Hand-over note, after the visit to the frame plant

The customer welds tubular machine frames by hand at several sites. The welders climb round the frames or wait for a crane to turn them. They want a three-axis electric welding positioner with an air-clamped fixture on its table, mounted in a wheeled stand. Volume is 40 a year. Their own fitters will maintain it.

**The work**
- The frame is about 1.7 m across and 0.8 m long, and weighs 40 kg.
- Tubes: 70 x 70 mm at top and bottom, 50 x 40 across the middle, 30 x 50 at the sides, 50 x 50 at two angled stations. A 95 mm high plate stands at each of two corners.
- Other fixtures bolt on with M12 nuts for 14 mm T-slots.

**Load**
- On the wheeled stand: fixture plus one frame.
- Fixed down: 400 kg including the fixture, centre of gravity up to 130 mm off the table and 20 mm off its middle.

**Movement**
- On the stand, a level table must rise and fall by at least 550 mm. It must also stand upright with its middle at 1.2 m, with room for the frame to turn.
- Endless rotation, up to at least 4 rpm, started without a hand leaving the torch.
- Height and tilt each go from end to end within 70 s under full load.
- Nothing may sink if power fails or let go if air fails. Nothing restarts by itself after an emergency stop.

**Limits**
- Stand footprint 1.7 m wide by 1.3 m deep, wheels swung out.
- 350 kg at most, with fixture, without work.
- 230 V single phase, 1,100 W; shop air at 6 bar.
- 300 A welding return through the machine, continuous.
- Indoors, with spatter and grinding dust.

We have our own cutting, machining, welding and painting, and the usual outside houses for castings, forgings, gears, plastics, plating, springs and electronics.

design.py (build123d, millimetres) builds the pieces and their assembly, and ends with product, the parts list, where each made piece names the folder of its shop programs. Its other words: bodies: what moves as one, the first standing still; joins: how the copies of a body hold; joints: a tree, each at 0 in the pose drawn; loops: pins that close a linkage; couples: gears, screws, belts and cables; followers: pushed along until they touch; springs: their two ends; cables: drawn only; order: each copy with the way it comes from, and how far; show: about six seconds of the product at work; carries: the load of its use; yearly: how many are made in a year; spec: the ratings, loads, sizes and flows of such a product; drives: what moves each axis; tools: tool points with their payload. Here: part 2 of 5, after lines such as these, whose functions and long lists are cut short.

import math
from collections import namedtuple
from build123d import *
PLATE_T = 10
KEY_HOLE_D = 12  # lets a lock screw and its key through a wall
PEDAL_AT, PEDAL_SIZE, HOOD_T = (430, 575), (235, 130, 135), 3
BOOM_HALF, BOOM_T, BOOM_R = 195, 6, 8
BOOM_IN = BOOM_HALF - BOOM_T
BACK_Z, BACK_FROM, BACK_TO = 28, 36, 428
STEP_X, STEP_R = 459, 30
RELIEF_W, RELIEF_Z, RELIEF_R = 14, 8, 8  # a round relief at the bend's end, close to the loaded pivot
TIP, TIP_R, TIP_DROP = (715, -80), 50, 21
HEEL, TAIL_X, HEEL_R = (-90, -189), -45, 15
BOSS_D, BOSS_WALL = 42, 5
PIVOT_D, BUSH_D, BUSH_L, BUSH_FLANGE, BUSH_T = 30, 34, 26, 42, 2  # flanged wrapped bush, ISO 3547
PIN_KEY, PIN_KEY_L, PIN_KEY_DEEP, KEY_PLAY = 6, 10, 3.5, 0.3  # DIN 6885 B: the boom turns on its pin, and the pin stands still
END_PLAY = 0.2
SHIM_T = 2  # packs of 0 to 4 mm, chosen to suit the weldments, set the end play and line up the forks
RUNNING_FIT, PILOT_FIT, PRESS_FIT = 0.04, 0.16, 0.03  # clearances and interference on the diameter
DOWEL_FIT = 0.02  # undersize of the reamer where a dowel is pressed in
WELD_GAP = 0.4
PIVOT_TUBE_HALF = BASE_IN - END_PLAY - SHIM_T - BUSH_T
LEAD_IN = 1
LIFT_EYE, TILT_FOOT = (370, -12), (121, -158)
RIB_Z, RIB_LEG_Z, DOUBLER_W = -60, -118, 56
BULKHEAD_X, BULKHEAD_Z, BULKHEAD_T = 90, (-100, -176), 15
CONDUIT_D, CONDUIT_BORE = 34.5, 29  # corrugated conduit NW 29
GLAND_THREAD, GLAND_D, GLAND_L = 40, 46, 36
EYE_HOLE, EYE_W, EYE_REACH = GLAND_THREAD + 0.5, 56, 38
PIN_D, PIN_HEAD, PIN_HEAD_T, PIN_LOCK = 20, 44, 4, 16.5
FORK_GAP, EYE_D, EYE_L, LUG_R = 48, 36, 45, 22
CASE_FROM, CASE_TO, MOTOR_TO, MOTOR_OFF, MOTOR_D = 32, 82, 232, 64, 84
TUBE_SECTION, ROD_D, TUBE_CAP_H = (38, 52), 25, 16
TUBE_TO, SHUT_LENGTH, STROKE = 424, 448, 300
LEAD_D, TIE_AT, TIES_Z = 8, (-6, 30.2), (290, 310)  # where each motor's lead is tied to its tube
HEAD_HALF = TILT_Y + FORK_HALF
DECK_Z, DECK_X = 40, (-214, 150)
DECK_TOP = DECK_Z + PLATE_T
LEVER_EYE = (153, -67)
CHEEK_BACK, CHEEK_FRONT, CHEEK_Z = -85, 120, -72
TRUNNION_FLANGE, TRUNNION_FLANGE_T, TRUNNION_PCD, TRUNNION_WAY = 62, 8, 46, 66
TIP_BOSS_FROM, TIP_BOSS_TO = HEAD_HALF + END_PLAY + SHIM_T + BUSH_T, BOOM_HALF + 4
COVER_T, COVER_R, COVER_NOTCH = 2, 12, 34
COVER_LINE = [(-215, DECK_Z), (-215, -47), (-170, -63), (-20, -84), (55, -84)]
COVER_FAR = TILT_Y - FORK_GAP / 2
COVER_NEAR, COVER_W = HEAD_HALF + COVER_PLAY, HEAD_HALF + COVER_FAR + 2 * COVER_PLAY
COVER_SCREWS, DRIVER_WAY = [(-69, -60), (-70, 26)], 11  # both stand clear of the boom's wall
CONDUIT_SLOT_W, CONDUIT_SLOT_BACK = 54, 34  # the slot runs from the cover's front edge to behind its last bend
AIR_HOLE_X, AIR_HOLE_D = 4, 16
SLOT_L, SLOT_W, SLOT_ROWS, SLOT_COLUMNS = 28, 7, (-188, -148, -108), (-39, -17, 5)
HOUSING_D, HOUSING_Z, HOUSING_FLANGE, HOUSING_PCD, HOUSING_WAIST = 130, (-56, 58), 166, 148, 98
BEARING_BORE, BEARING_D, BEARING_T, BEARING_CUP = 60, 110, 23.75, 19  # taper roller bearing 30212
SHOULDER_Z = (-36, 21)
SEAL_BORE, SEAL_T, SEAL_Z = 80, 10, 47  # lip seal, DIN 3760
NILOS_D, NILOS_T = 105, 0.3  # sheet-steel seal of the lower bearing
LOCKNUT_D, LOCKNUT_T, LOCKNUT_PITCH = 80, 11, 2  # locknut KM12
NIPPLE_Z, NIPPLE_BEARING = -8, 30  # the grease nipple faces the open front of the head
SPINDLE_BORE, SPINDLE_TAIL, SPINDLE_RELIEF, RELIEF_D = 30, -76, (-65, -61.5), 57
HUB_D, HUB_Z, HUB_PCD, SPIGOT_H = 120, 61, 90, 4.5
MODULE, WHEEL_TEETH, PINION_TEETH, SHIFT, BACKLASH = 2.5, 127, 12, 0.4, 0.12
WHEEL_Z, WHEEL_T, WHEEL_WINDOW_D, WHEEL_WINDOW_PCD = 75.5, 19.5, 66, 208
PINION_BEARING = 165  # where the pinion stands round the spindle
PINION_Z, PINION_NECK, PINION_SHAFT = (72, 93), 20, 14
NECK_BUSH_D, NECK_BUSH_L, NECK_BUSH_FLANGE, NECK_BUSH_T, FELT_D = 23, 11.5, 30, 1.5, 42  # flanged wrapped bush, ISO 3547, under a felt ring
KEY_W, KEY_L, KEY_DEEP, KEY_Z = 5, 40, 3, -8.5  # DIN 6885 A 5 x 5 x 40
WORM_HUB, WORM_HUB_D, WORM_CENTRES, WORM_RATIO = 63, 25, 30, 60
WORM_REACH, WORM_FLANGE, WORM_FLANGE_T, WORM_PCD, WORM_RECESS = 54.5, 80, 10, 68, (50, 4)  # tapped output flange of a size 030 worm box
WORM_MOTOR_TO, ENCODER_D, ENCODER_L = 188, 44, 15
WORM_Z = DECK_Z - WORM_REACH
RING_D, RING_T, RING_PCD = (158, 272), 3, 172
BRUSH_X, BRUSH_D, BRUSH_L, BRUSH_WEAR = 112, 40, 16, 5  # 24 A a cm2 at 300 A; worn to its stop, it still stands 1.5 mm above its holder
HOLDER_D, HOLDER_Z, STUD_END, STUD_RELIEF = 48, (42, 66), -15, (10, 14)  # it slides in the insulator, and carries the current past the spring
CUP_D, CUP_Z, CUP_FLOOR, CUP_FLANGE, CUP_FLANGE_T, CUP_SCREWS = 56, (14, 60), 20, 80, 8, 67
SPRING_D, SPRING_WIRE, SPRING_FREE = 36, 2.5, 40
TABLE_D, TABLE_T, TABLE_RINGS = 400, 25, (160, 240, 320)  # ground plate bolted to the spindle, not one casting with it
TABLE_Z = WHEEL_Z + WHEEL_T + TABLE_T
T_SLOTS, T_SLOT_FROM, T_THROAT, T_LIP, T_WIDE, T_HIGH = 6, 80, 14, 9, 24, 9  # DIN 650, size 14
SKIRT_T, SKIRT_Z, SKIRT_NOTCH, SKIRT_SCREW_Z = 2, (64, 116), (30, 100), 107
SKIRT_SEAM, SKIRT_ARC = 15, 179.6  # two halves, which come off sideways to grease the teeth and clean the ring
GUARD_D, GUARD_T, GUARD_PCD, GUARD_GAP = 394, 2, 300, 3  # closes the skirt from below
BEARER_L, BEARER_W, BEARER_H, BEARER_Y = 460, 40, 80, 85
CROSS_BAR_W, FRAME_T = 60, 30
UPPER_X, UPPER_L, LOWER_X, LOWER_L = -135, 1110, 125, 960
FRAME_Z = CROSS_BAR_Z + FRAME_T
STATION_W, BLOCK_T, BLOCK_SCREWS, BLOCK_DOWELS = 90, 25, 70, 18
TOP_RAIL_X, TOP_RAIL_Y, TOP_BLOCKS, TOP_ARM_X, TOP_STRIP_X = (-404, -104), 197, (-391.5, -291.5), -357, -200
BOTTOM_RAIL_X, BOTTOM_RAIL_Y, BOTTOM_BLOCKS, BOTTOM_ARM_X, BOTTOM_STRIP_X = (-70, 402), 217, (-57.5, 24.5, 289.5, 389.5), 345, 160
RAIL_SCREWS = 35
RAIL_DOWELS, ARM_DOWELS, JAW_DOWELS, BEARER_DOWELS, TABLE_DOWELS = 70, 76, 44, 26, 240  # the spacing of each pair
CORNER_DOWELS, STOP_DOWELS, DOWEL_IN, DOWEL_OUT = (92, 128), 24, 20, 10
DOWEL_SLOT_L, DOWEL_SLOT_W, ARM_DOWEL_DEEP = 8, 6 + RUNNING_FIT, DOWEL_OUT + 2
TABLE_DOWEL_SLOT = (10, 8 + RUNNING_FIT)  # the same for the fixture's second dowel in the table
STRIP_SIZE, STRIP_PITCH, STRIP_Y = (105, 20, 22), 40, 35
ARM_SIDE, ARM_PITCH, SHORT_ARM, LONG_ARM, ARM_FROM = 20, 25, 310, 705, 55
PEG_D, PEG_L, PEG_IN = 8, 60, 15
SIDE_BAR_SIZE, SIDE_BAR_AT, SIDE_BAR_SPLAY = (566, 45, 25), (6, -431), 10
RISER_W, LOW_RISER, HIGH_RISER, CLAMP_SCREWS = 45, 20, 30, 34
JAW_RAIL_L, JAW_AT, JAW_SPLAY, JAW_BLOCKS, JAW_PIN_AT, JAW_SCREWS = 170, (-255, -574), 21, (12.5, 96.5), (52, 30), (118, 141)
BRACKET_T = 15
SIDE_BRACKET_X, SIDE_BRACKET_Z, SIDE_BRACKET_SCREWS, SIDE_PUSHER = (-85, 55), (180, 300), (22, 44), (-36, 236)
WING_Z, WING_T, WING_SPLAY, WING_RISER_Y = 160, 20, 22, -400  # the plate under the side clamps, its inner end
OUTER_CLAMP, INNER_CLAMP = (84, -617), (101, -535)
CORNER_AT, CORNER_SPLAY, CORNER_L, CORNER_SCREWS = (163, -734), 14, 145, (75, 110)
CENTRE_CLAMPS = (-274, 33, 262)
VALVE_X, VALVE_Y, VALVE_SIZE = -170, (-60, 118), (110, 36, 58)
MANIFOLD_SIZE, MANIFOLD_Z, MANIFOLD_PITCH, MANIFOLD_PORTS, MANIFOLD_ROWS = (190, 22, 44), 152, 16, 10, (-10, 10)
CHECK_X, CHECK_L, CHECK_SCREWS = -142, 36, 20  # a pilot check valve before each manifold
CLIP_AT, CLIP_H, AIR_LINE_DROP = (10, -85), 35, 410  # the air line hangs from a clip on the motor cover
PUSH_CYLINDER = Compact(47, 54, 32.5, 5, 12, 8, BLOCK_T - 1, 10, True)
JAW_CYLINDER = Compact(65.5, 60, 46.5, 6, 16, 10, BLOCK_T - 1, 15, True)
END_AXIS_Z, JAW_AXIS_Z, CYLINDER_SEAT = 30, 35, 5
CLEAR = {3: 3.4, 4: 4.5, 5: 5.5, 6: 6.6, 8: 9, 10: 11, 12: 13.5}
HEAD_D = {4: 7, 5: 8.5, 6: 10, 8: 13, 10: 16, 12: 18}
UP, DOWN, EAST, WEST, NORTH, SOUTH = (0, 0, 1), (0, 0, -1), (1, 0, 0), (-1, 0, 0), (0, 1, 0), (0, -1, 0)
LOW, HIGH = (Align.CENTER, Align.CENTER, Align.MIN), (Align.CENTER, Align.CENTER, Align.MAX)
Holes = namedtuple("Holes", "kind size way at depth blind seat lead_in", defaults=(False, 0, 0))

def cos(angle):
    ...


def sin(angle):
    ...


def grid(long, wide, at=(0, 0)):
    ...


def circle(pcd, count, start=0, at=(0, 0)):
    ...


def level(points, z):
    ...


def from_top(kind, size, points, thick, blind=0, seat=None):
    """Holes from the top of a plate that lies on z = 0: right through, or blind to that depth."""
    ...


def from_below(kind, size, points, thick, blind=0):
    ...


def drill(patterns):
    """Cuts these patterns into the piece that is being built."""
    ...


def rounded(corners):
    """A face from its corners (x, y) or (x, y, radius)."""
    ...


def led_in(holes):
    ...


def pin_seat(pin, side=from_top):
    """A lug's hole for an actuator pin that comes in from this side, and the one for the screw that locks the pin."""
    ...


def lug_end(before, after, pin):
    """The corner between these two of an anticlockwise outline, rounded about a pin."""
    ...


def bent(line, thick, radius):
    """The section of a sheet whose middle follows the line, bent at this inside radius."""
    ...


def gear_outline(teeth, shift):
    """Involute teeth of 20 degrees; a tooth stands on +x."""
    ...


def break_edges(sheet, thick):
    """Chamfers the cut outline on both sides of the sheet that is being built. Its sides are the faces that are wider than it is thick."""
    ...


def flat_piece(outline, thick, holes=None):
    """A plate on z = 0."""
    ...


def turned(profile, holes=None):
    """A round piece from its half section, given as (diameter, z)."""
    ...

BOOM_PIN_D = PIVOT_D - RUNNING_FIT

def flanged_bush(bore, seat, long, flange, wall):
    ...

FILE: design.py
def make_start_button():
    return turned([(0, 0), (22, 0), (22, 8), (18, 8), (18, 6), (0, 6)])


def hood_body(wall):
    long, wide, high = PEDAL_SIZE
    with BuildPart(mode=Mode.PRIVATE) as body:
        with BuildSketch(Plane.XZ):
            with BuildLine():
                Polyline((long + wall, high - wall), (long + wall, 2 - wall), (90, 2 - wall), (2 * HOOD_T, 22 - wall), (wall, 22 - wall), (wall, 46 - wall))
                ThreePointArc((wall, 46 - wall), (0.45 * long, 0.85 * high - wall), (long + wall, high - wall))
            make_face()
        extrude(amount=wide / 2 - wall, both=True)
        fillet(body.edges().filter_by(GeomType.CIRCLE), 18 - wall)
    return body.part


def make_pedal_hood():
    with BuildPart() as hood:
        add(hood_body(0))
        add(hood_body(HOOD_T), mode=Mode.SUBTRACT)
        with Locations((75, 0, PEDAL_SIZE[2])), GridLocations(0, 60, 1, 2):  # the way to the base's screws
            Hole(3.5)
    return hood.part


def make_pedal_base():
    long, wide, _ = PEDAL_SIZE
    with BuildPart() as base:
        with Locations((long / 2, 0, 0)):
            Box(long, wide - 2 * HOOD_T, 22, align=LOW)
        with BuildSketch(Plane.XZ):  # treadle
            Polygon((60, 22), (long - 15, 22), (long - 15, 48), (60, 34), align=None)
        extrude(amount=42, both=True)
        with Locations(Location((0, 0, 12), (0, -90, 0))):
            Cylinder(8, 24, align=LOW)
    return base.part


# ================================================================ boom
BEND_Z = BACK_Z - BOOM_T - BOOM_R  # where the walls are flat
TIP_TOP = TIP[1] + TIP_R
BOOM_WALL = [(TAIL_X, BACK_Z, 8), (*HEEL, HEEL_R), (TIP[0] + TIP_R, TIP[1] - TIP_R - TIP_DROP + 2, TIP_R),
             (TIP[0] + TIP_R, TIP_TOP, TIP_R), (STEP_X, TIP_TOP, STEP_R), (BACK_TO, BEND_Z - 2), (BACK_TO, BEND_Z),
             (BACK_FROM, BEND_Z), (BACK_FROM, BEND_Z - 1), (BACK_FROM - RELIEF_W / 2, RELIEF_Z, RELIEF_R),
             (BACK_FROM - RELIEF_W, BEND_Z - 1), (BACK_FROM - RELIEF_W, BACK_Z, 2)]
BOOM_LINE = [(side * (BOOM_HALF - BOOM_T / 2), z) for side, z in ((-1, BEND_Z - 1), (-1, BACK_Z - BOOM_T / 2), (1, BACK_Z - BOOM_T / 2), (1, BEND_Z - 1))]
UNDER_BACK = BACK_Z - BOOM_T
LIFT_LUG_HOLES, TILT_LUG_HOLES = pin_seat(LIFT_EYE, from_below), pin_seat(TILT_FOOT)


def boom_wall(far):
    with BuildSketch(mode=Mode.PRIVATE) as wall:
        add(rounded(BOOM_WALL))
        with Locations((0, 0), TIP):
            Circle((BOSS_D + WELD_GAP) / 2, mode=Mode.SUBTRACT)
        if far:
            with Locations(LIFT_LUG_HOLES["lock"].at[0]):
                Circle(KEY_HOLE_D / 2, mode=Mode.SUBTRACT)
    return wall.sketch


def make_boom_channel():
    with BuildPart() as channel:
        extrude(Plane.YZ.offset(BACK_FROM) * bent(BOOM_LINE, BOOM_T, BOOM_R), amount=BACK_TO - BACK_FROM, dir=EAST)
        for y in (BOOM_IN, -BOOM_HALF):
            extrude(Plane.XZ.offset(-y) * boom_wall(far=y > 0), amount=BOOM_T, dir=NORTH)
        break_edges(channel, BOOM_T)
    return channel.part


PIVOT_TUBE_L, TIP_BOSS_L, BOSS_BORE = 2 * PIVOT_TUBE_HALF, TIP_BOSS_TO - TIP_BOSS_FROM, BOSS_D - 2 * BOSS_WALL
PIVOT_TUBE_HOLES = {"near": Holes("ream", BUSH_D, DOWN, [(0, 0, PIVOT_TUBE_L)], BUSH_L, lead_in=BUSH_T),
                    "far": Holes("ream", BUSH_D, UP, [(0, 0, 0)], BUSH_L, lead_in=BUSH_T)}
TIP_BOSS_HOLES = {"seat": Holes("ream", BUSH_D, UP, [(0, 0, 0)], TIP_BOSS_L, lead_in=BUSH_T)}


def make_pivot_tube():
    seat = [(BOSS_D, 0), (BUSH_D, 0), (BUSH_D, BUSH_L), (BOSS_BORE, BUSH_L + 0.3 * (BUSH_D - BOSS_BORE))]  # it ends in the drill's cone
    return turned(seat + [(d, PIVOT_TUBE_L - z) for d, z in seat[::-1]], PIVOT_TUBE_HOLES)


def make_tip_boss():
    return turned([(BOSS_BORE, 0), (BOSS_D, 0), (BOSS_D, TIP_BOSS_L), (BOSS_BORE, TIP_BOSS_L)], TIP_BOSS_HOLES)


def cross_plate(lower_edge, thick):
    """A plate across the boom, cut back where the channel is bent."""
    corner = BOOM_R + 2
    far = [(BOOM_IN, UNDER_BACK - corner), (BOOM_IN - corner, UNDER_BACK)]
    return flat_piece(rounded([*lower_edge, *far, *[(-y, z) for y, z in far[::-1]]]), thick)


def make_boom_rib():
    leg = [(105, RIB_Z, 30), (BOOM_IN - 25, RIB_LEG_Z, 10), (BOOM_IN, RIB_LEG_Z)]
    return cross_plate([(-y, *rest) for y, *rest in leg[::-1]] + leg, PLATE_T)


def make_ear_doubler():
    """It stiffens the boom's wall sideways, from the rib to the tip boss."""
    with BuildPart() as doubler:
        with BuildSketch():
            Rectangle(TIP[0] - BACK_TO, DOUBLER_W, align=(Align.MAX, Align.CENTER))
            Circle(DOUBLER_W / 2)
            Circle((BOSS_D + WELD_GAP) / 2, mode=Mode.SUBTRACT)
        extrude(amount=PLATE_T)
        break_edges(doubler, PLATE_T)
    return doubler.part


def make_bulkhead():
    shallow, deep = BULKHEAD_Z
    return cross_plate([(-BOOM_IN, shallow), (45, shallow, 30), (COVER_FAR - 25, deep, 20), (BOOM_IN, deep)], BULKHEAD_T)


def make_lift_lug():
    (x, z), rib = LIFT_EYE, BACK_TO - PLATE_T
    return flat_piece(rounded([(x - 90, UNDER_BACK), (x - 90, UNDER_BACK - 8), (x - 12, z - 30, LUG_R),
                               (rib, RIB_Z + 6), (rib, UNDER_BACK - 8), (rib - 8, UNDER_BACK)]), PLATE_T, LIFT_LUG_HOLES)


def make_tilt_lug():
    heel, brow = (BULKHEAD_X, BULKHEAD_Z[1]), (BULKHEAD_X + 30, UNDER_BACK)
    return flat_piece(rounded([heel, lug_end(heel, brow, TILT_FOOT), brow, (BULKHEAD_X + 8, UNDER_BACK), (BULKHEAD_X, UNDER_BACK - 8)]),
                      PLATE_T, TILT_LUG_HOLES)


def make_conduit_eye():
    half = EYE_W / 2
    with BuildPart() as eye:
        with BuildSketch():
            add(rounded([(-EYE_REACH, -half), (half, -half, half - 2), (half, half, half - 2), (-EYE_REACH, half)]))
            Circle(EYE_HOLE / 2, mode=Mode.SUBTRACT)
        extrude(amount=PLATE_T)
    return eye.part


def make_conduit_gland():
    """It holds the conduit by its ribs, and grips the cables that leave it."""
    end = PLATE_T + 9
    with BuildPart() as gland:
        add(turned([(CONDUIT_BORE, end), (GLAND_THREAD, end), (GLAND_THREAD, 0), (GLAND_D, 0), (GLAND_D, 6 - GLAND_L),
                    (GLAND_D - 5, -GLAND_L), (CONDUIT_D, -GLAND_L), (CONDUIT_D, -10), (CONDUIT_BORE, -10)]))
    return gland.part


# ================================================================ linear actuators: z from the rear eye along the rod, the motor toward +x
def actuator_eye(z):
    """Its chamfers lead it into the fork, and the pin into it."""
    half, bore = EYE_L / 2, PIN_D + RUNNING_FIT
    side = [(bore, half - LEAD_IN), (bore + 2 * LEAD_IN, half), (EYE_D - 4 * LEAD_IN, half), (EYE_D, half - 2 * LEAD_IN)]
    return Location((0, 0, z), (90, 0, 0)) * turned(side + [(d, -along) for d, along in side[::-1]])


def make_actuator_drive():
    deep, wide = TUBE_SECTION
    with BuildPart() as drive:
        with BuildSketch(Plane.XY.offset(CASE_FROM)):  # gear case
            Circle(wide / 2 + 3)
            with Locations((MOTOR_OFF, 0)):
                Circle(MOTOR_D / 2)
            add(rounded([(0, -wide / 2 - 3), (MOTOR_OFF - 8, 1 - MOTOR_D / 2), (MOTOR_OFF - 8, MOTOR_D / 2 - 1), (0, wide / 2 + 3)]))
        extrude(amount=CASE_TO - CASE_FROM)
        with BuildSketch(Plane.XY.offset(CASE_TO)):  # motor cover, drawn in to the tube
            with Locations((MOTOR_OFF, 0)):
                Circle(MOTOR_D / 2)
            add(rounded([(deep / 2, 3 - wide / 2), (MOTOR_OFF - 20, 5.2 - MOTOR_D / 2), (MOTOR_OFF - 20, MOTOR_D / 2 - 5.2), (deep / 2, wide / 2 - 3)]))
        extrude(amount=MOTOR_TO - CASE_TO)
        chamfer(drive.faces().sort_by(Axis.Z)[-1].edges(), 3)
        with BuildSketch(Plane.XY.offset(CASE_FROM + 16)):  # joint of the gear cover
            with Locations((MOTOR_OFF, 0)):
                Circle(MOTOR_D / 2 + 2)
                Circle(MOTOR_D / 2 - 1, mode=Mode.SUBTRACT)
                Rectangle(MOTOR_D, 2 * MOTOR_D, align=(Align.MAX, Align.CENTER), mode=Mode.SUBTRACT)
        extrude(amount=1.5, mode=Mode.SUBTRACT)
        Box(EYE_D - 4, EYE_L - 6, CASE_FROM, align=LOW)
        Cylinder(EYE_D / 2 - 3, EYE_L, rotation=(90, 0, 0), mode=Mode.SUBTRACT)
        add(actuator_eye(0))
    return drive.part


def make_actuator_tube():
    with BuildPart() as tube:
        with BuildSketch(Plane.XY.offset(CASE_TO)) as section:
            Rectangle(*TUBE_SECTION)
            chamfer(section.vertices(), 5)
            Circle(ROD_D / 2 + 0.1, mode=Mode.SUBTRACT)
        extrude(amount=TUBE_TO - TUBE_CAP_H - CASE_TO)
    return tube.part


def make_actuator_rod():
    with BuildPart() as rod:
        with Locations((0, 0, CASE_TO)):
            Cylinder(ROD_D / 2, SHUT_LENGTH - CASE_TO - PIN_D / 2 - 2, align=LOW)
        add(actuator_eye(SHUT_LENGTH))
    return rod.part


def make_tube_cap():
    with BuildPart() as cap:
        with BuildSketch() as section:
            Rectangle(*TUBE_SECTION)
            chamfer(section.vertices(), 5)
            Circle(ROD_D / 2 + 0.1, mode=Mode.SUBTRACT)
        extrude(amount=-TUBE_CAP_H)
    return cap.part


def make_cable_tie():
    with BuildPart() as tie:
        with BuildSketch():
            RectangleRounded(TUBE_SECTION[0] + 3, TUBE_SECTION[1] + 3, 6)
            with Locations(TIE_AT):
                Circle(LEAD_D / 2 + 2)
                Circle(LEAD_D / 2 + 0.5, mode=Mode.SUBTRACT)
            with BuildSketch(mode=Mode.SUBTRACT) as tube:
                Rectangle(*TUBE_SECTION)
                chamfer(tube.vertices(), 5)
        extrude(amount=2.4, both=True)
    return tie.part


# ================================================================ head
CENTRES = MODULE * (WHEEL_TEETH + PINION_TEETH) / 2
PINION_AT = (CENTRES * cos(PINION_BEARING), CENTRES * sin(PINION_BEARING))
GUARD_SCREWS, GUARD_LIFT = circle(GUARD_PCD, 4, 45), SKIRT_Z[0] - DECK_TOP
GUARD_HOLES = {"screws": from_top("drill", CLEAR[5], GUARD_SCREWS, GUARD_T)}
CUP_SCREW_AT = [(0, side * CUP_SCREWS / 2) for side in (-1, 1)]
DECK_HOLES = {
    "housing": from_top("ream", HOUSING_D, [(0, 0)], PLATE_T),
    "bush": Holes("ream", NECK_BUSH_D, DOWN, level([PINION_AT], PLATE_T), PLATE_T, lead_in=NECK_BUSH_T),
    "housing screws": from_top("tap", 8, circle(HOUSING_PCD, 6, 30), PLATE_T),
    "worm box bolts": from_top("drill", CLEAR[6], circle(WORM_PCD, 4, 45, PINION_AT), PLATE_T),
    "brush screws": from_top("tap", 5, [(BRUSH_X, y) for _, y in CUP_SCREW_AT], PLATE_T),
    "guard screws": from_top("tap", 5, GUARD_SCREWS, PLATE_T)}
NEAR_SEAT, FAR_SEAT = ({"trunnion": led_in(side("ream", PIVOT_D, [(0, 0)], PLATE_T)), "screws": side("tap", 6, circle(TRUNNION_PCD, 4, 45), PLATE_T)}
                       for side in (from_below, from_top))
COVER_SEAT = {"cover": from_top("tap", 5, COVER_SCREWS, PLATE_T)}
LEVER_SEAT = pin_seat(LEVER_EYE)
NEAR_CHEEK_HOLES, FAR_CHEEK_HOLES, LEVER_HOLES = NEAR_SEAT | COVER_SEAT, FAR_SEAT | LEVER_SEAT, COVER_SEAT | LEVER_SEAT
CHEEK_REAR = [(DECK_X[1] - 6, DECK_Z), (CHEEK_BACK - 30, DECK_Z), (CHEEK_BACK, DECK_Z - 20, 15), (CHEEK_BACK, CHEEK_Z, 5)]
HOUSING_FLANGE_T, HOUSING_PILOT = HOUSING_Z[1] - DECK_TOP, HOUSING_D - PILOT_FIT
CUP_SEAT, CONE_SEAT = BEARING_D - PRESS_FIT, BEARING_BORE + PRESS_FIT
SLIDING_SEAT = BEARING_BORE - 0.02  # the lower cone slides, so that the locknut sets the preload
HOUSING_PROFILE = [
    (CUP_SEAT + 2, HOUSING_Z[0]), (HOUSING_D - 2, HOUSING_Z[0]), (HOUSING_D - 1, HOUSING_Z[0] + 0.5),
    (HOUSING_D - 1, DECK_Z - 4), (HOUSING_PILOT, DECK_Z - 2), (HOUSING_PILOT, DECK_TOP),
    (HOUSING_FLANGE, DECK_TOP), (HOUSING_FLANGE, HOUSING_Z[1] - 1), (HOUSING_FLANGE - 2, HOUSING_Z[1]),
    (CUP_SEAT + 2, HOUSING_Z[1]), (CUP_SEAT, HOUSING_Z[1] - 1), (CUP_SEAT, SHOULDER_Z[1]),
    (HOUSING_WAIST, SHOULDER_Z[1]), (HOUSING_WAIST, SHOULDER_Z[0]), (CUP_SEAT, SHOULDER_Z[0]), (CUP_SEAT, HOUSING_Z[0] + 1)]
GREASE_WAY = (-cos(NIPPLE_BEARING), -sin(NIPPLE_BEARING), 0)
HOUSING_HOLES = {"deck": Holes("drill", CLEAR[8], DOWN, level(circle(HOUSING_PCD, 6, 30), HOUSING_Z[1]), HOUSING_FLANGE_T),
                 "grease": Holes("tap", 6, GREASE_WAY, level(circle(HOUSING_D - 1, 1, NIPPLE_BEARING), NIPPLE_Z), (HOUSING_D - HOUSING_WAIST) / 2)}
CONE_Z = (SHOULDER_Z[0] - BEARING_T, SHOULDER_Z[1] + BEARING_T)  # the backs of the inner rings
SPIGOT_TOP, SPIGOT_D = WHEEL_Z + WHEEL_T + SPIGOT_H, BEARING_BORE - RUNNING_FIT
SPINDLE_PROFILE = [
    (SPINDLE_BORE, SPINDLE_TAIL), (RELIEF_D, SPINDLE_TAIL), (BEARING_BORE, SPINDLE_TAIL + 1.5),
    (BEARING_BORE, SPINDLE_RELIEF[0]), (RELIEF_D, SPINDLE_RELIEF[0]), (RELIEF_D, SPINDLE_RELIEF[1]),
    (SLIDING_SEAT, SPINDLE_RELIEF[1]), (SLIDING_SEAT, SHOULDER_Z[1]), (CONE_SEAT, SHOULDER_Z[1]), (CONE_SEAT, CONE_Z[1]), (SEAL_BORE - 2, CONE_Z[1]),
    (SEAL_BORE, CONE_Z[1] + 2), (SEAL_BORE, HUB_Z), (HUB_D, HUB_Z), (HUB_D, WHEEL_Z),
    (SPIGOT_D, WHEEL_Z), (SPIGOT_D, SPIGOT_TOP - 1), (SPIGOT_D - 2, SPIGOT_TOP), (SPINDLE_BORE, SPIGOT_TOP)]
HUB_SCREWS = circle(HUB_PCD, 6, 30)
SPINDLE_HOLES = {"hub": Holes("tap", 10, DOWN, level(HUB_SCREWS, WHEEL_Z), WHEEL_Z - HUB_Z)}
RING_SCREWS = circle(RING_PCD, 6)
WHEEL_WINDOWS = circle(WHEEL_WINDOW_PCD, 6, 30)
WHEEL_HOLES = {"bore": from_top("ream", BEARING_BORE, [(0, 0)], WHEEL_T), "hub": from_top("drill", CLEAR[10], HUB_SCREWS, WHEEL_T),
               "ring": from_top("tap", 4, RING_SCREWS, WHEEL_T)}
RING_HOLES = {"screws": from_below("countersunk", 4, RING_SCREWS, RING_T)}
WORM_ENDS = (WORM_Z - WORM_HUB / 2, WORM_Z + WORM_HUB / 2)
PINION_TIP_D = MODULE * (PINION_TEETH + 2 + 2 * SHIFT)
PINION_END, PINION_SEAT, PINION_JOURNAL = WORM_ENDS[0] + 1, PINION_SHAFT - 0.02, PINION_NECK - RUNNING_FIT
PINION_PROFILE = [(0, PINION_END), (PINION_SEAT - 1.6, PINION_END), (PINION_SEAT, PINION_END + 0.8), (PINION_SEAT, WORM_ENDS[1]),
                  (PINION_JOURNAL - 1.6, WORM_ENDS[1]), (PINION_JOURNAL, WORM_ENDS[1] + 0.8), (PINION_JOURNAL, PINION_Z[0]),
                  (PINION_TIP_D, PINION_Z[0]), (PINION_TIP_D, PINION_Z[1]), (0, PINION_Z[1])]
PINION_HOLES = {"end": Holes("tap", 5, UP, [(0, 0, PINION_END)], 12, True)}
KEY_FLOOR = PINION_SHAFT / 2 - KEY_DEEP
WORM_HOLES = {"flange": Holes("tap", 6, DOWN, level(circle(WORM_PCD, 4, 45), DECK_Z), WORM_FLANGE_T)}
TRUNNION_L = TIP_BOSS_TO + END_PLAY + SHIM_T - (HEAD_HALF - PLATE_T)
TRUNNION_PROFILE = [(0, -TRUNNION_L), (BOOM_PIN_D - 1, -TRUNNION_L), (BOOM_PIN_D, 1 - TRUNNION_L), (BOOM_PIN_D, 0),
                    (TRUNNION_FLANGE, 0), (TRUNNION_FLANGE, TRUNNION_FLANGE_T - 1), (TRUNNION_FLANGE - 2, TRUNNION_FLANGE_T), (0, TRUNNION_FLANGE_T)]
TRUNNION_HOLES = {"screws": from_top("drill", CLEAR[6], circle(TRUNNION_PCD, 4, 45), TRUNNION_FLANGE_T),
                  "end": Holes("tap", 10, UP, [(0, 0, -TRUNNION_L)], 22, True)}  # an end washer on each trunnion ties the boom's walls together
BRUSH_Z = WHEEL_Z - RING_T - BRUSH_L
SPRING_FITTED, PLUNGER_D, PLUNGER_STEM = HOLDER_Z[0] - CUP_FLOOR, HOLDER_D - 0.2, CLEAR[10] - 0.4
HOLDER_PROFILE = [(0, STUD_END), (8, STUD_END), (10, STUD_END + 1), (10, STUD_RELIEF[0]), (7.6, STUD_RELIEF[0]), (7.6, STUD_RELIEF[1]),
                  (PLUNGER_STEM, STUD_RELIEF[1]), (PLUNGER_STEM, HOLDER_Z[0]), (PLUNGER_D - 1, HOLDER_Z[0]), (PLUNGER_D, HOLDER_Z[0] + 0.5),
                  (PLUNGER_D, HOLDER_Z[1]), (BRUSH_D + 1, HOLDER_Z[1]), (BRUSH_D, HOLDER_Z[1] - 0.5), (BRUSH_D, BRUSH_Z), (0, BRUSH_Z)]
CUP_PROFILE = [(CLEAR[10], CUP_Z[0]), (CUP_D, CUP_Z[0]), (CUP_D, DECK_Z - CUP_FLANGE_T), (CUP_FLANGE, DECK_Z - CUP_FLANGE_T),
               (CUP_FLANGE, DECK_Z), (CUP_D, DECK_Z), (CUP_D, CUP_Z[1] - 1), (CUP_D - 2, CUP_Z[1]),
               (HOLDER_D + 1, CUP_Z[1]), (HOLDER_D, CUP_Z[1] - 0.5), (HOLDER_D, CUP_FLOOR), (CLEAR[10], CUP_FLOOR)]
CUP_HOLES = {"screws": Holes("drill", CLEAR[5], UP, level(CUP_SCREW_AT, DECK_Z - CUP_FLANGE_T), CUP_FLANGE_T)}
SKIRT_ANGLES = [360 * (k + 0.5) / T_SLOTS for k in range(T_SLOTS)]
TABLE_DOWEL_AT = [(side * TABLE_DOWELS / 2, side * BEARER_Y) for side in (-1, 1)]  # the first in a round hole, the second in a slot
TABLE_HOLES = {"bore": from_top("ream", SPINDLE_BORE, [(0, 0)], TABLE_T), "spigot": from_below("drill", BEARING_BORE, [(0, 0)], TABLE_T, blind=SPIGOT_H + 0.5),
               "hub": from_top("sunk", 10, HUB_SCREWS, TABLE_T),
               "dowel": from_top("ream", 8, TABLE_DOWEL_AT[:1], TABLE_T, blind=DOWEL_OUT + 2)}
RIM_HOLES = {a: Holes("tap", 5, (-cos(a), -sin(a), 0), [(TABLE_D / 2 * cos(a), TABLE_D / 2 * sin(a), SKIRT_SCREW_Z - TABLE_Z + TABLE_T)], 12, True)
             for a in SKIRT_ANGLES}
RING_GROOVE = (2, 0.5)
SKIRT_R = TABLE_D / 2 + 0.3
CONDUIT_Y = EYE_REACH + PLATE_T - HEAD_HALF
COVER_SLOPE = (Vector(COVER_LINE[-2]) - Vector(COVER_LINE[-3])).normalized()
CONDUIT_SLOT_END = tuple(Vector(COVER_LINE[-2]) - COVER_SLOPE * CONDUIT_SLOT_BACK)[:2]


def make_deck():
    (back, front), half = DECK_X, HEAD_HALF
    with BuildPart() as deck:
        with BuildSketch():
            add(rounded([(back, -half, 6), (front, -half, 6), (front, half, 6), (CHEEK_BACK - 36, half, 6), (back, COVER_FAR + 6, 6)]))
            with Locations((BRUSH_X, 0)):
                Circle((CUP_D + WELD_GAP) / 2, mode=Mode.SUBTRACT)
        extrude(amount=PLATE_T)
        break_edges(deck, PLATE_T)
        drill(DECK_HOLES)
    return deck.part


def make_near_cheek():
    return flat_piece(rounded([*CHEEK_REAR, (CHEEK_FRONT, CHEEK_Z, 25), (DECK_X[1] - 6, -20, 20)]), PLATE_T, NEAR_CHEEK_HOLES)


def make_far_cheek():
    chin = (-30, -44, 35)
    with BuildPart() as cheek:
        with BuildSketch():
            add(rounded([*CHEEK_REAR[:2], chin, lug_end(chin, CHEEK_REAR[0], LEVER_EYE)]))
            with Locations(COVER_SCREWS[1]):
                Circle(DRIVER_WAY / 2, mode=Mode.SUBTRACT)  # lets a cover screw and its key through
        extrude(amount=PLATE_T)
        drill(FAR_CHEEK_HOLES)
    return cheek.part


def make_tilt_lever():
    chin = (65, CHEEK_Z, 60)
    with BuildPart() as lever:
        with BuildSketch():
            add(rounded([*CHEEK_REAR, chin, lug_end(chin, CHEEK_REAR[0], LEVER_EYE)]))
            Circle(TRUNNION_WAY / 2, mode=Mode.SUBTRACT)  # lets the far trunnion and its key in
        extrude(amount=PLATE_T)
        drill(LEVER_HOLES)
    return lever.part


def make_trunnion():
    return turned(TRUNNION_PROFILE, TRUNNION_HOLES)


def make_cover_wrap():
    with BuildPart() as wrap:
        extrude(Plane.XZ * bent(COVER_LINE, COVER_T, COVER_R), amount=COVER_W, dir=NORTH)
        with Locations((AIR_HOLE_X, COVER_NEAR, COVER_LINE[-1][1])):
            Hole(AIR_HOLE_D / 2)
        with Locations((CLIP_AT[0], COVER_NEAR + CLIP_AT[1], COVER_LINE[-1][1])):
            Hole(CLEAR[5] / 2)
        (x, z), (run, rise, _) = CONDUIT_SLOT_END, COVER_SLOPE
        with BuildSketch(Plane((x, COVER_NEAR + CONDUIT_Y, z), (run, 0, rise), (-rise, 0, run))):
            with Locations((HEAD_HALF / 2, 0)):
                SlotCenterToCenter(HEAD_HALF, CONDUIT_SLOT_W)
        extrude(amount=20, both=True, mode=Mode.SUBTRACT)
    return wrap.part


def make_cover_side():
    front = COVER_LINE[-1][0]
    with BuildPart() as side:
        with BuildSketch():
            add(rounded([COVER_LINE[0], *[(*p, COVER_R + COVER_T / 2) for p in COVER_LINE[1:-1]],
                         COVER_LINE[-1], (front, -COVER_NOTCH, 4), (-COVER_NOTCH, -COVER_NOTCH, 20), (-COVER_NOTCH, DECK_Z, 4)]))
            with Locations(*[(x, z) for x in SLOT_ROWS for z in SLOT_COLUMNS]):
                SlotOverall(SLOT_L, SLOT_W, mode=Mode.SUBTRACT)
            with Locations(*COVER_SCREWS):
                Circle(CLEAR[5] / 2, mode=Mode.SUBTRACT)
        extrude(amount=COVER_T)
    return side.part


def make_bearing_housing():
    return turned(HOUSING_PROFILE, HOUSING_HOLES)


def make_spindle():
    return turned(SPINDLE_PROFILE, SPINDLE_HOLES)


def make_bearing_cup():
    return turned([(90.8, 0), (BEARING_D - 3, 0), (BEARING_D, 1.5), (BEARING_D, BEARING_CUP), (101, BEARING_CUP)])


def make_bearing_cone():
    return turned([(BEARING_BORE, 1.75), (71, 1.75), (71, 4.6), (93.2, 4.6), (100, 17.4),
                   (84, 19.6), (84, BEARING_T), (BEARING_BORE + 4, BEARING_T), (BEARING_BORE, BEARING_T - 2)])


def make_shaft_seal():
    return turned([(SEAL_BORE, 1), (SEAL_BORE + 6, 1), (SEAL_BORE + 6, SEAL_T - 3), (BEARING_D - 5, SEAL_T - 3),
                   (BEARING_D - 5, 0), (BEARING_D, 0), (BEARING_D, SEAL_T), (SEAL_BORE + 2, SEAL_T), (SEAL_BORE, 4)])


def make_nilos_ring():
    bore, lip, t = BEARING_BORE + 0.1, BEARING_T - BEARING_CUP, NILOS_T
    return turned([(bore, 0), (88, 0), (94, 1.5), (NILOS_D - 2 * t, 1.5), (NILOS_D - 2 * t, lip), (NILOS_D, lip),
                   (NILOS_D, 1.5 - t), (94, 1.5 - t), (88, -t), (bore, -t)])


def make_grease_nipple():
    """DIN 71412 A."""
    with BuildPart() as nipple:
        with BuildSketch():
            RegularPolygon(3.5, 6, major_radius=False)
        extrude(amount=3)
        add(turned([(0, -5.5), (6, -5.5), (6, 3), (5, 4.5), (5, 6), (6.5, 7), (6.5, 8), (3, 10.5), (0, 10.5)]))
    return nipple.part

def make_locknut():
    with BuildPart() as nut:
        add(turned([(BEARING_BORE, -LOCKNUT_T), (LOCKNUT_D, -LOCKNUT_T), (LOCKNUT_D, -3), (LOCKNUT_D - 7, 0), (BEARING_BORE, 0)]))
        with PolarLocations(LOCKNUT_D / 2, 4):
            Box(6, 7, 2 * LOCKNUT_T, mode=Mode.SUBTRACT)
    return nut.part


def make_gear_wheel():
    with BuildPart() as wheel:
        extrude(gear_outline(WHEEL_TEETH, -SHIFT), amount=WHEEL_T, dir=UP)
        with Locations(*WHEEL_WINDOWS):
            Hole(WHEEL_WINDOW_D / 2)
        drill(WHEEL_HOLES)
    return wheel.part


def make_pinion():
    with BuildPart() as pinion:
        add(turned([*PINION_PROFILE[:7], (0, PINION_Z[0])], PINION_HOLES))
        extrude(Plane.XY.offset(PINION_Z[0]) * gear_outline(PINION_TEETH, SHIFT), amount=PINION_Z[1] - PINION_Z[0], dir=UP)
        with BuildSketch(Plane.YZ.offset(KEY_FLOOR)):
            with Locations((0, KEY_Z)):
                SlotOverall(KEY_L, KEY_W, rotation=90)
        extrude(amount=KEY_W, mode=Mode.SUBTRACT)
    return pinion.part


def make_neck_bush():
    return flanged_bush(PINION_NECK, NECK_BUSH_D, NECK_BUSH_L, NECK_BUSH_FLANGE, NECK_BUSH_T)


def make_felt_ring():
    """As it is squeezed between the bush and the guard."""
    return make_ring(PINION_NECK, FELT_D, GUARD_LIFT - NECK_BUSH_T)


def make_key():
    with BuildPart() as key:
        with BuildSketch(Plane.YZ):
            SlotOverall(KEY_L, KEY_W, rotation=90)
        extrude(amount=KEY_W)
    return key.part


def make_gearmotor():
    with BuildPart() as unit:
        with BuildSketch(Plane.XY.offset(WORM_Z - 27.5)):  # worm box, size 030
            with Locations((8.5, 0)):
                RectangleRounded(97, 80, 10)
        extrude(amount=55)
        with Locations((0, 0, WORM_Z)):
            Cylinder(27, DECK_Z - WORM_Z, align=LOW)
        with Locations((0, 0, DECK_Z)):  # output flange
            Cylinder(WORM_FLANGE / 2, WORM_FLANGE_T, align=HIGH)
            Cylinder(WORM_RECESS[0] / 2, WORM_RECESS[1], align=HIGH, mode=Mode.SUBTRACT)
        with Locations(Location((WORM_CENTRES, -40, WORM_Z), (90, 0, 0))):  # motor
            Cylinder(25, 8, align=LOW)
            with Locations((0, 0, 8)):
                Cylinder(38, WORM_MOTOR_TO - 48, align=LOW)
        Cylinder(WORM_HUB_D / 2 + 0.05, 4 * DECK_Z, mode=Mode.SUBTRACT)
        drill(WORM_HOLES)
    return unit.part


def make_motor_encoder():
    return turned([(0, 0), (ENCODER_D, 0), (ENCODER_D, ENCODER_L - 2), (ENCODER_D - 4, ENCODER_L), (0, ENCODER_L)])


def make_gearmotor_shaft():
    with BuildPart() as shaft:
        with BuildSketch(Plane.XY.offset(WORM_ENDS[0])):
            Circle(WORM_HUB_D / 2)
            Circle(PINION_SHAFT / 2, mode=Mode.SUBTRACT)
            Rectangle(KEY_FLOOR + KEY_W + KEY_PLAY, KEY_W, align=(Align.MIN, Align.CENTER), mode=Mode.SUBTRACT)
        extrude(amount=WORM_HUB)
    return shaft.part


def make_slip_ring():
    with BuildPart() as ring:
        with BuildSketch():
            Circle(RING_D[1] / 2)
            Circle(RING_D[0] / 2, mode=Mode.SUBTRACT)
        extrude(amount=RING_T)
        drill(RING_HOLES)
    return ring.part


def make_brush_holder():
    return turned(HOLDER_PROFILE)


def make_insulator():
    return turned(CUP_PROFILE, CUP_HOLES)


def make_brush():
    return turned([(0, 0), (BRUSH_D - 0.15, 0), (BRUSH_D - 0.15, BRUSH_L - 1), (BRUSH_D - 2, BRUSH_L), (0, BRUSH_L)])


def make_brush_spring():
    return turned([(SPRING_D - 2 * SPRING_WIRE, 0), (SPRING_D, 0), (SPRING_D, SPRING_FITTED), (SPRING_D - 2 * SPRING_WIRE, SPRING_FITTED)])


def make_cable_lug():
    with BuildPart() as lug:
        with BuildSketch():
            with Locations((6, 0)):
                SlotOverall(36, 24)
            Circle(5.25, mode=Mode.SUBTRACT)
        extrude(amount=-4)
        with Locations(Location((20, 0, -8), (0, 90, 0))):
            Cylinder(8, 26, align=LOW)
    return lug.part


def make_table():
    with BuildPart() as table:
        Cylinder(TABLE_D / 2, TABLE_T, align=LOW)
        for z, wide, deep in ((TABLE_T, T_THROAT, T_LIP), (TABLE_T - T_LIP, T_WIDE, T_HIGH)):
            with BuildSketch(Plane.XY.offset(z)):
                with PolarLocations(T_SLOT_FROM + TABLE_D / 4, T_SLOTS):
                    SlotCenterToCenter(TABLE_D / 2, wide)
            extrude(amount=-deep, mode=Mode.SUBTRACT)
        with BuildSketch(Plane.XY.offset(TABLE_T)):  # centring rings
            for d in TABLE_RINGS[::-1]:
                Circle((d + RING_GROOVE[0]) / 2)
                Circle((d - RING_GROOVE[0]) / 2, mode=Mode.SUBTRACT)
        extrude(amount=-RING_GROOVE[1], mode=Mode.SUBTRACT)
        with BuildSketch(Plane.XY.offset(TABLE_T)):  # the second dowel's slot points at the first dowel
            with Locations(TABLE_DOWEL_AT[1]):
                SlotOverall(*TABLE_DOWEL_SLOT, rotation=math.degrees(math.atan2(BEARER_Y, TABLE_DOWELS / 2)))
        extrude(amount=-(DOWEL_OUT + 2), mode=Mode.SUBTRACT)
        drill(TABLE_HOLES | RIM_HOLES)
    return table.part


def make_skirt():
    with BuildPart() as skirt:
        with BuildSketch(Plane.XY.offset(SKIRT_Z[0])):
            Circle(SKIRT_R + SKIRT_T)
            Circle(SKIRT_R, mode=Mode.SUBTRACT)
            rays = [SKIRT_SEAM + SKIRT_ARC * k / 3 for k in range(4)]
            Polygon((0, 0), *[(TABLE_D * cos(a), TABLE_D * sin(a)) for a in rays], align=None, mode=Mode.INTERSECT)
        extrude(amount=SKIRT_Z[1] - SKIRT_Z[0])
        with Locations((0, 0, SKIRT_NOTCH[1])), PolarLocations(SKIRT_R, T_SLOTS):  # the T-nuts go in here
            Box(20, SKIRT_NOTCH[0], TABLE_T, align=LOW, mode=Mode.SUBTRACT)
        break_edges(skirt, SKIRT_T)
        with Locations((0, 0, SKIRT_SCREW_Z)), PolarLocations(SKIRT_R, T_SLOTS, SKIRT_ANGLES[0]):
            Cylinder(CLEAR[5] / 2, 20, rotation=(0, 90, 0), mode=Mode.SUBTRACT)
    return skirt.part


def make_gear_guard():
    with BuildPart() as guard:
        with BuildSketch() as sheet:
            Circle(GUARD_D / 2)
            Circle((HOUSING_PCD + HEAD_D[8]) / 2 + GUARD_GAP, mode=Mode.SUBTRACT)
            with Locations((BRUSH_X / 2, 0)):
                SlotCenterToCenter(BRUSH_X, CUP_D + 2 * GUARD_GAP, mode=Mode.SUBTRACT)
            fillet(sheet.vertices().filter_by_position(Axis.X, BRUSH_X / 2, BRUSH_X - 1), 5)
            with Locations(PINION_AT):
                Circle(PINION_TIP_D / 2 + 0.5, mode=Mode.SUBTRACT)  # passes over the fitted pinion
        extrude(amount=GUARD_T)
        break_edges(guard, GUARD_T)
        drill(GUARD_HOLES)
    return guard.part


def make_t_nut():
    with BuildPart() as nut:
        Box(22, 22, 8, align=HIGH)
        Box(22, T_THROAT - 0.3, 8, align=LOW)
        Hole(6)
    return nut.part


# ================================================================ fixture
SIDE_BAR_Z = FRAME_Z + LOW_RISER
SIDE_BAR = Pos(*SIDE_BAR_AT, 0) * Rot(0, 0, -SIDE_BAR_SPLAY)
JAW = Pos(*JAW_AT, FRAME_Z) * Rot(0, 0, JAW_SPLAY)
BRACKET_Y = -(SIDE_BAR_SIZE[1] + BRACKET_T) / 2


def spot(place, x, y=0):
    return tuple((place * Pos(x, y)).position)[:2]


def both_sides(points):
    return [(x, side * y) for side in (1, -1) for x, y in points]


def across_bar(points, x):
    """Points of the fixture as a cross bar at x has them, whose own x runs along the fixture's y."""
    return [(py, x - px) for px, py in points]


def pair(at, spacing):
    return [(at[0], at[1] + side * spacing / 2) for side in (-1, 1)]


# Each dowel is pressed into one piece, and slides in the other.
TIGHT_6, TIGHT_8 = 6 - DOWEL_FIT, 8 - DOWEL_FIT
SIDE_BAR_SEATS = [(x - SIDE_BAR_AT[0]) / cos(SIDE_BAR_SPLAY) for x in (UPPER_X, LOWER_X)]
SIDE_BAR_DOWELS = [SIDE_BAR_SEATS[0] + CLAMP_SCREWS / 2, SIDE_BAR_SEATS[1] - CLAMP_SCREWS / 2]  # these and the wing's pass through the risers
WING_DOWELS = [(LOWER_X + side * CLAMP_SCREWS / 2, WING_RISER_Y) for side in (-1, 1)]
JAW_DOWEL_AT = pair((sum(JAW_SCREWS) / 2, 0), JAW_DOWELS)
T_NUT_X = BEARER_Y * cos(360 / T_SLOTS) / sin(360 / T_SLOTS)
BEARER_SCREWS = (-15, 15)
MANIFOLD_SCREWS = (-MANIFOLD_SIZE[0] / 2 + 7, MANIFOLD_SIZE[0] / 2 - 7)
AIR_SCREWS = (*MANIFOLD_SCREWS, CHECK_X - CHECK_SCREWS / 2, CHECK_X + CHECK_SCREWS / 2)
VALVE_SCREWS = (15, 15 + CLAMP_SCREWS)
BEARER_HOLES = {
    "table": from_top("sunk", 12, [(-T_NUT_X, 0), (T_NUT_X, 0)], BEARER_H, seat=BEARER_H / 2),
    "cross bars": from_top("tap", 8, [(x + k, 0) for x in (UPPER_X, LOWER_X) for k in BEARER_SCREWS], BEARER_H, blind=18),
    "dowels": from_top("ream", TIGHT_6, [p for x in (UPPER_X, LOWER_X) for p in pair((x, 0), BEARER_DOWELS)], BEARER_H, blind=DOWEL_IN + 2),
    "table dowels": from_below("ream", TIGHT_8, [(side * TABLE_DOWELS / 2, 0) for side in (-1, 1)], BEARER_H, blind=DOWEL_IN + 2),
    "manifold": Holes("tap", 5, NORTH, [(x, -BEARER_W / 2, MANIFOLD_Z - TABLE_Z) for x in AIR_SCREWS], 12, True),
    "spare": Holes("tap", 5, SOUTH, [(x, BEARER_W / 2, MANIFOLD_Z - TABLE_Z) for x in AIR_SCREWS], 12, True)}
CROSS_BAR_HOLES = {
    "bearers": from_top("sunk", 8, [(side * BEARER_Y, k) for side in (-1, 1) for k in BEARER_SCREWS], FRAME_T),
    "spine": from_top("sunk", 8, [(k, 0) for k in BEARER_SCREWS], FRAME_T)}
TOP_RAIL_SEAT, BOTTOM_RAIL_SEAT = UPPER_X + 8, LOWER_X + 15
TOP_RAIL_SCREWS, BOTTOM_RAIL_SCREWS = pair((TOP_RAIL_SEAT, 0), RAIL_SCREWS), pair((BOTTOM_RAIL_SEAT, 0), RAIL_SCREWS)
UPPER_SEATS = [(x, y + TOP_RAIL_Y) for x, y in TOP_RAIL_SCREWS] + [spot(SIDE_BAR, SIDE_BAR_SEATS[0])]
LOWER_SEATS = [(x, y + BOTTOM_RAIL_Y) for x, y in BOTTOM_RAIL_SCREWS] + [spot(SIDE_BAR, SIDE_BAR_SEATS[1]), (LOWER_X, WING_RISER_Y)]


def frame_dowels(x, rails, side_bar):
    tight = lambda points: from_top("ream", TIGHT_6, across_bar(both_sides(points), x), FRAME_T)
    return {"bearer dowels": from_top("ream", 6, across_bar(both_sides(pair((x, BEARER_Y), BEARER_DOWELS)), x), FRAME_T),
            "rail dowels": tight(rails), "side bar dowels": tight([spot(SIDE_BAR, side_bar)]),
            **({"wing dowels": tight(WING_DOWELS)} if x == LOWER_X else {})}


UPPER_DOWELS = pair((TOP_RAIL_SEAT, TOP_RAIL_Y), RAIL_DOWELS) + [spot(JAW, *p) for p in JAW_DOWEL_AT]
LOWER_DOWELS = pair((BOTTOM_RAIL_SEAT, BOTTOM_RAIL_Y), RAIL_DOWELS)
UPPER_HOLES = CROSS_BAR_HOLES | frame_dowels(UPPER_X, UPPER_DOWELS, SIDE_BAR_DOWELS[0]) | {
    "rails": from_top("tap", 8, across_bar(both_sides(UPPER_SEATS), UPPER_X), FRAME_T),
    "valves": from_top("tap", 6, across_bar([(VALVE_X + x, y) for x in VALVE_SCREWS for y in VALVE_Y], UPPER_X), FRAME_T, blind=16),
    "jaws": from_below("sunk", 8, across_bar(both_sides([spot(JAW, x) for x in JAW_SCREWS]), UPPER_X), FRAME_T)}
LOWER_HOLES = CROSS_BAR_HOLES | frame_dowels(LOWER_X, LOWER_DOWELS, SIDE_BAR_DOWELS[1]) | {
    "rails": from_top("tap", 8, across_bar(both_sides(LOWER_SEATS), LOWER_X), FRAME_T)}
CLAMP_PAIR = [(-CLAMP_SCREWS / 2, 0), (CLAMP_SCREWS / 2, 0)]
SPINE_HOLES = {
    "cross bars": from_top("tap", 8, [(x, k) for x in (UPPER_X, LOWER_X) for k in BEARER_SCREWS], FRAME_T),
    "clamps": from_below("sunk", 6, [(x + k, 0) for x in CENTRE_CLAMPS for k, _ in CLAMP_PAIR], FRAME_T),
    "swivel": from_below("tap", 10, [(0, 0)], FRAME_T, blind=14)}


def block_seats(places):
    return {"blocks": from_below("sunk", 8, [(x, side * BLOCK_SCREWS / 2) for x in places for side in (-1, 1)], FRAME_T),
            "dowels": from_below("ream", TIGHT_6, [(x, side * BLOCK_DOWELS / 2) for x in places for side in (-1, 1)], FRAME_T)}


def station_holes(blocks, arm, strip, strips, screws):
    return block_seats(blocks) | {"arm": from_top("sunk", 8, [(arm, k * ARM_PITCH) for k in (-1, 0, 1)], FRAME_T),
                                  "arm dowel": from_below("ream", 6, [(arm, -ARM_DOWELS / 2)], FRAME_T, blind=ARM_DOWEL_DEEP),
                                  "frame": from_top("sunk", 8, screws, FRAME_T),
                                  "frame dowels": from_below("ream", 6, pair((screws[0][0], 0), RAIL_DOWELS), FRAME_T, blind=DOWEL_IN + 2),
                                  "strips": from_top("tap", 6, [(strip + k * STRIP_PITCH, y) for y in strips for k in (-1, 0, 1)], FRAME_T, blind=14)}


TOP_STRIPS, BOTTOM_STRIPS = (-STRIP_Y, STRIP_Y), (-STRIP_Y, 0, STRIP_Y)
TOP_RAIL_HOLES = station_holes(TOP_BLOCKS, TOP_ARM_X, TOP_STRIP_X, TOP_STRIPS, TOP_RAIL_SCREWS)
BOTTOM_RAIL_HOLES = station_holes(BOTTOM_BLOCKS, BOTTOM_ARM_X, BOTTOM_STRIP_X, BOTTOM_STRIPS, BOTTOM_RAIL_SCREWS)
JAW_RAIL_HOLES = block_seats(JAW_BLOCKS) | {"frame": from_below("tap", 8, [(x, 0) for x in JAW_SCREWS], FRAME_T),
                                            "frame dowels": from_below("ream", 6, JAW_DOWEL_AT, FRAME_T, blind=DOWEL_IN + 2),
                                            "pin": from_below("drill", CLEAR[8], both_sides([JAW_PIN_AT]), FRAME_T)}
BLOCK_FOOT = {"screws": from_below("tap", 8, [(0, side * BLOCK_SCREWS / 2) for side in (-1, 1)], 0, blind=17),
              "dowels": from_below("ream", 6, [(0, side * BLOCK_DOWELS / 2) for side in (-1, 1)], 0, blind=11)}


def block_holes(cylinder, z):
    face = lambda points: [(BLOCK_T / 2, y, z + rise) for y, rise in points]
    return BLOCK_FOOT | {"cylinder": Holes("tap", cylinder.screw, WEST, face(grid(cylinder.grid, cylinder.grid)), BLOCK_T),
                         "rod": Holes("drill", cylinder.rod + 2, WEST, face([(0, 0)]), BLOCK_T)}


END_BLOCK_HOLES, JAW_BLOCK_HOLES = block_holes(PUSH_CYLINDER, END_AXIS_Z), block_holes(JAW_CYLINDER, JAW_AXIS_Z)
STRIP_HOLES = {"screws": from_top("sunk", 6, [(k * STRIP_PITCH, 0) for k in (-1, 0, 1)], STRIP_SIZE[2])}
SIDE_BAR_HOLES = {
    "frame": from_top("sunk", 8, [(x, 0) for x in SIDE_BAR_SEATS], SIDE_BAR_SIZE[2]),
    "peg": from_top("ream", PEG_D - DOWEL_FIT, [(SIDE_BAR_SIZE[0] / 2 - 15, 0)], SIDE_BAR_SIZE[2]),
    "dowels": from_top("ream", 6, [(x, 0) for x in SIDE_BAR_DOWELS], SIDE_BAR_SIZE[2]),
    "settings": from_top("tap", 6, [(x, 0) for x in (-240, -200, -90, -50, 70, 150, 200, 240)], SIDE_BAR_SIZE[2]),
    "outer": Holes("tap", 6, NORTH, [(x, -SIDE_BAR_SIZE[1] / 2, SIDE_BAR_SIZE[2] / 2) for x in SIDE_BRACKET_SCREWS], 13, True),
    "inner": Holes("tap", 6, SOUTH, [(x, SIDE_BAR_SIZE[1] / 2, SIDE_BAR_SIZE[2] / 2) for x in SIDE_BRACKET_SCREWS], 13, True)}
WING_BRACKET_SCREWS = (SIDE_BRACKET_X[0] + 12, SIDE_BRACKET_X[1] - 12)
CORNER = Pos(*CORNER_AT, WING_Z + WING_T) * Rot(0, 0, 90 - CORNER_SPLAY)
CORNER_STOP_SCREWS, CORNER_BRACKET_SCREWS = both_sides([(0, 32)]), both_sides([(0, 17)])
CORNER_SEATS = (BLOCK_T / 2, CORNER_L - BRACKET_T / 2)
SIDE_CLAMPS = [Pos(*OUTER_CLAMP, WING_Z + WING_T) * Rot(0, 0, -WING_SPLAY), Pos(*INNER_CLAMP, WING_Z + WING_T + LOW_RISER) * Rot(0, 0, 180 - WING_SPLAY)]
on_wing = lambda points: [(x, -WING_T / 2, -y) for x, y in points]
WING_HOLES = {
    "frame": Holes("drill", CLEAR[8], NORTH, on_wing([(LOWER_X, WING_RISER_Y)]), WING_T),
    "frame dowels": Holes("ream", 6, NORTH, on_wing(WING_DOWELS), WING_T),
    "corner dowels": Holes("ream", TIGHT_6, NORTH, on_wing([spot(CORNER, x) for x in CORNER_DOWELS]), WING_T),
    "outer clamp": Holes("drill", CLEAR[6], NORTH, on_wing([spot(SIDE_CLAMPS[0], *p) for p in CLAMP_PAIR]), WING_T),
    "inner clamp": Holes("drill", CLEAR[6], NORTH, on_wing([spot(SIDE_CLAMPS[1], *p) for p in CLAMP_PAIR]), WING_T),
    "corner": Holes("drill", CLEAR[6], NORTH, on_wing([spot(CORNER, x) for x in CORNER_SCREWS]), WING_T),
    "bracket": Holes("drill", CLEAR[6], NORTH, on_wing([spot(SIDE_BAR, x, BRACKET_Y) for x in WING_BRACKET_SCREWS]), WING_T)}
CORNER_PLATE_HOLES = {
    "blocks": from_below("sunk", 6, [(x, y) for x, screws in zip(CORNER_SEATS, (CORNER_STOP_SCREWS, CORNER_BRACKET_SCREWS)) for _, y in screws], BLOCK_T),
    "wing": from_below("tap", 6, [(x, 0) for x in CORNER_SCREWS], BLOCK_T),
    "wing dowels": from_below("ream", 6, [(x, 0) for x in CORNER_DOWELS], BLOCK_T),
    "stop dowels": from_below("ream", TIGHT_6, pair((CORNER_SEATS[0], 0), STOP_DOWELS), BLOCK_T)}
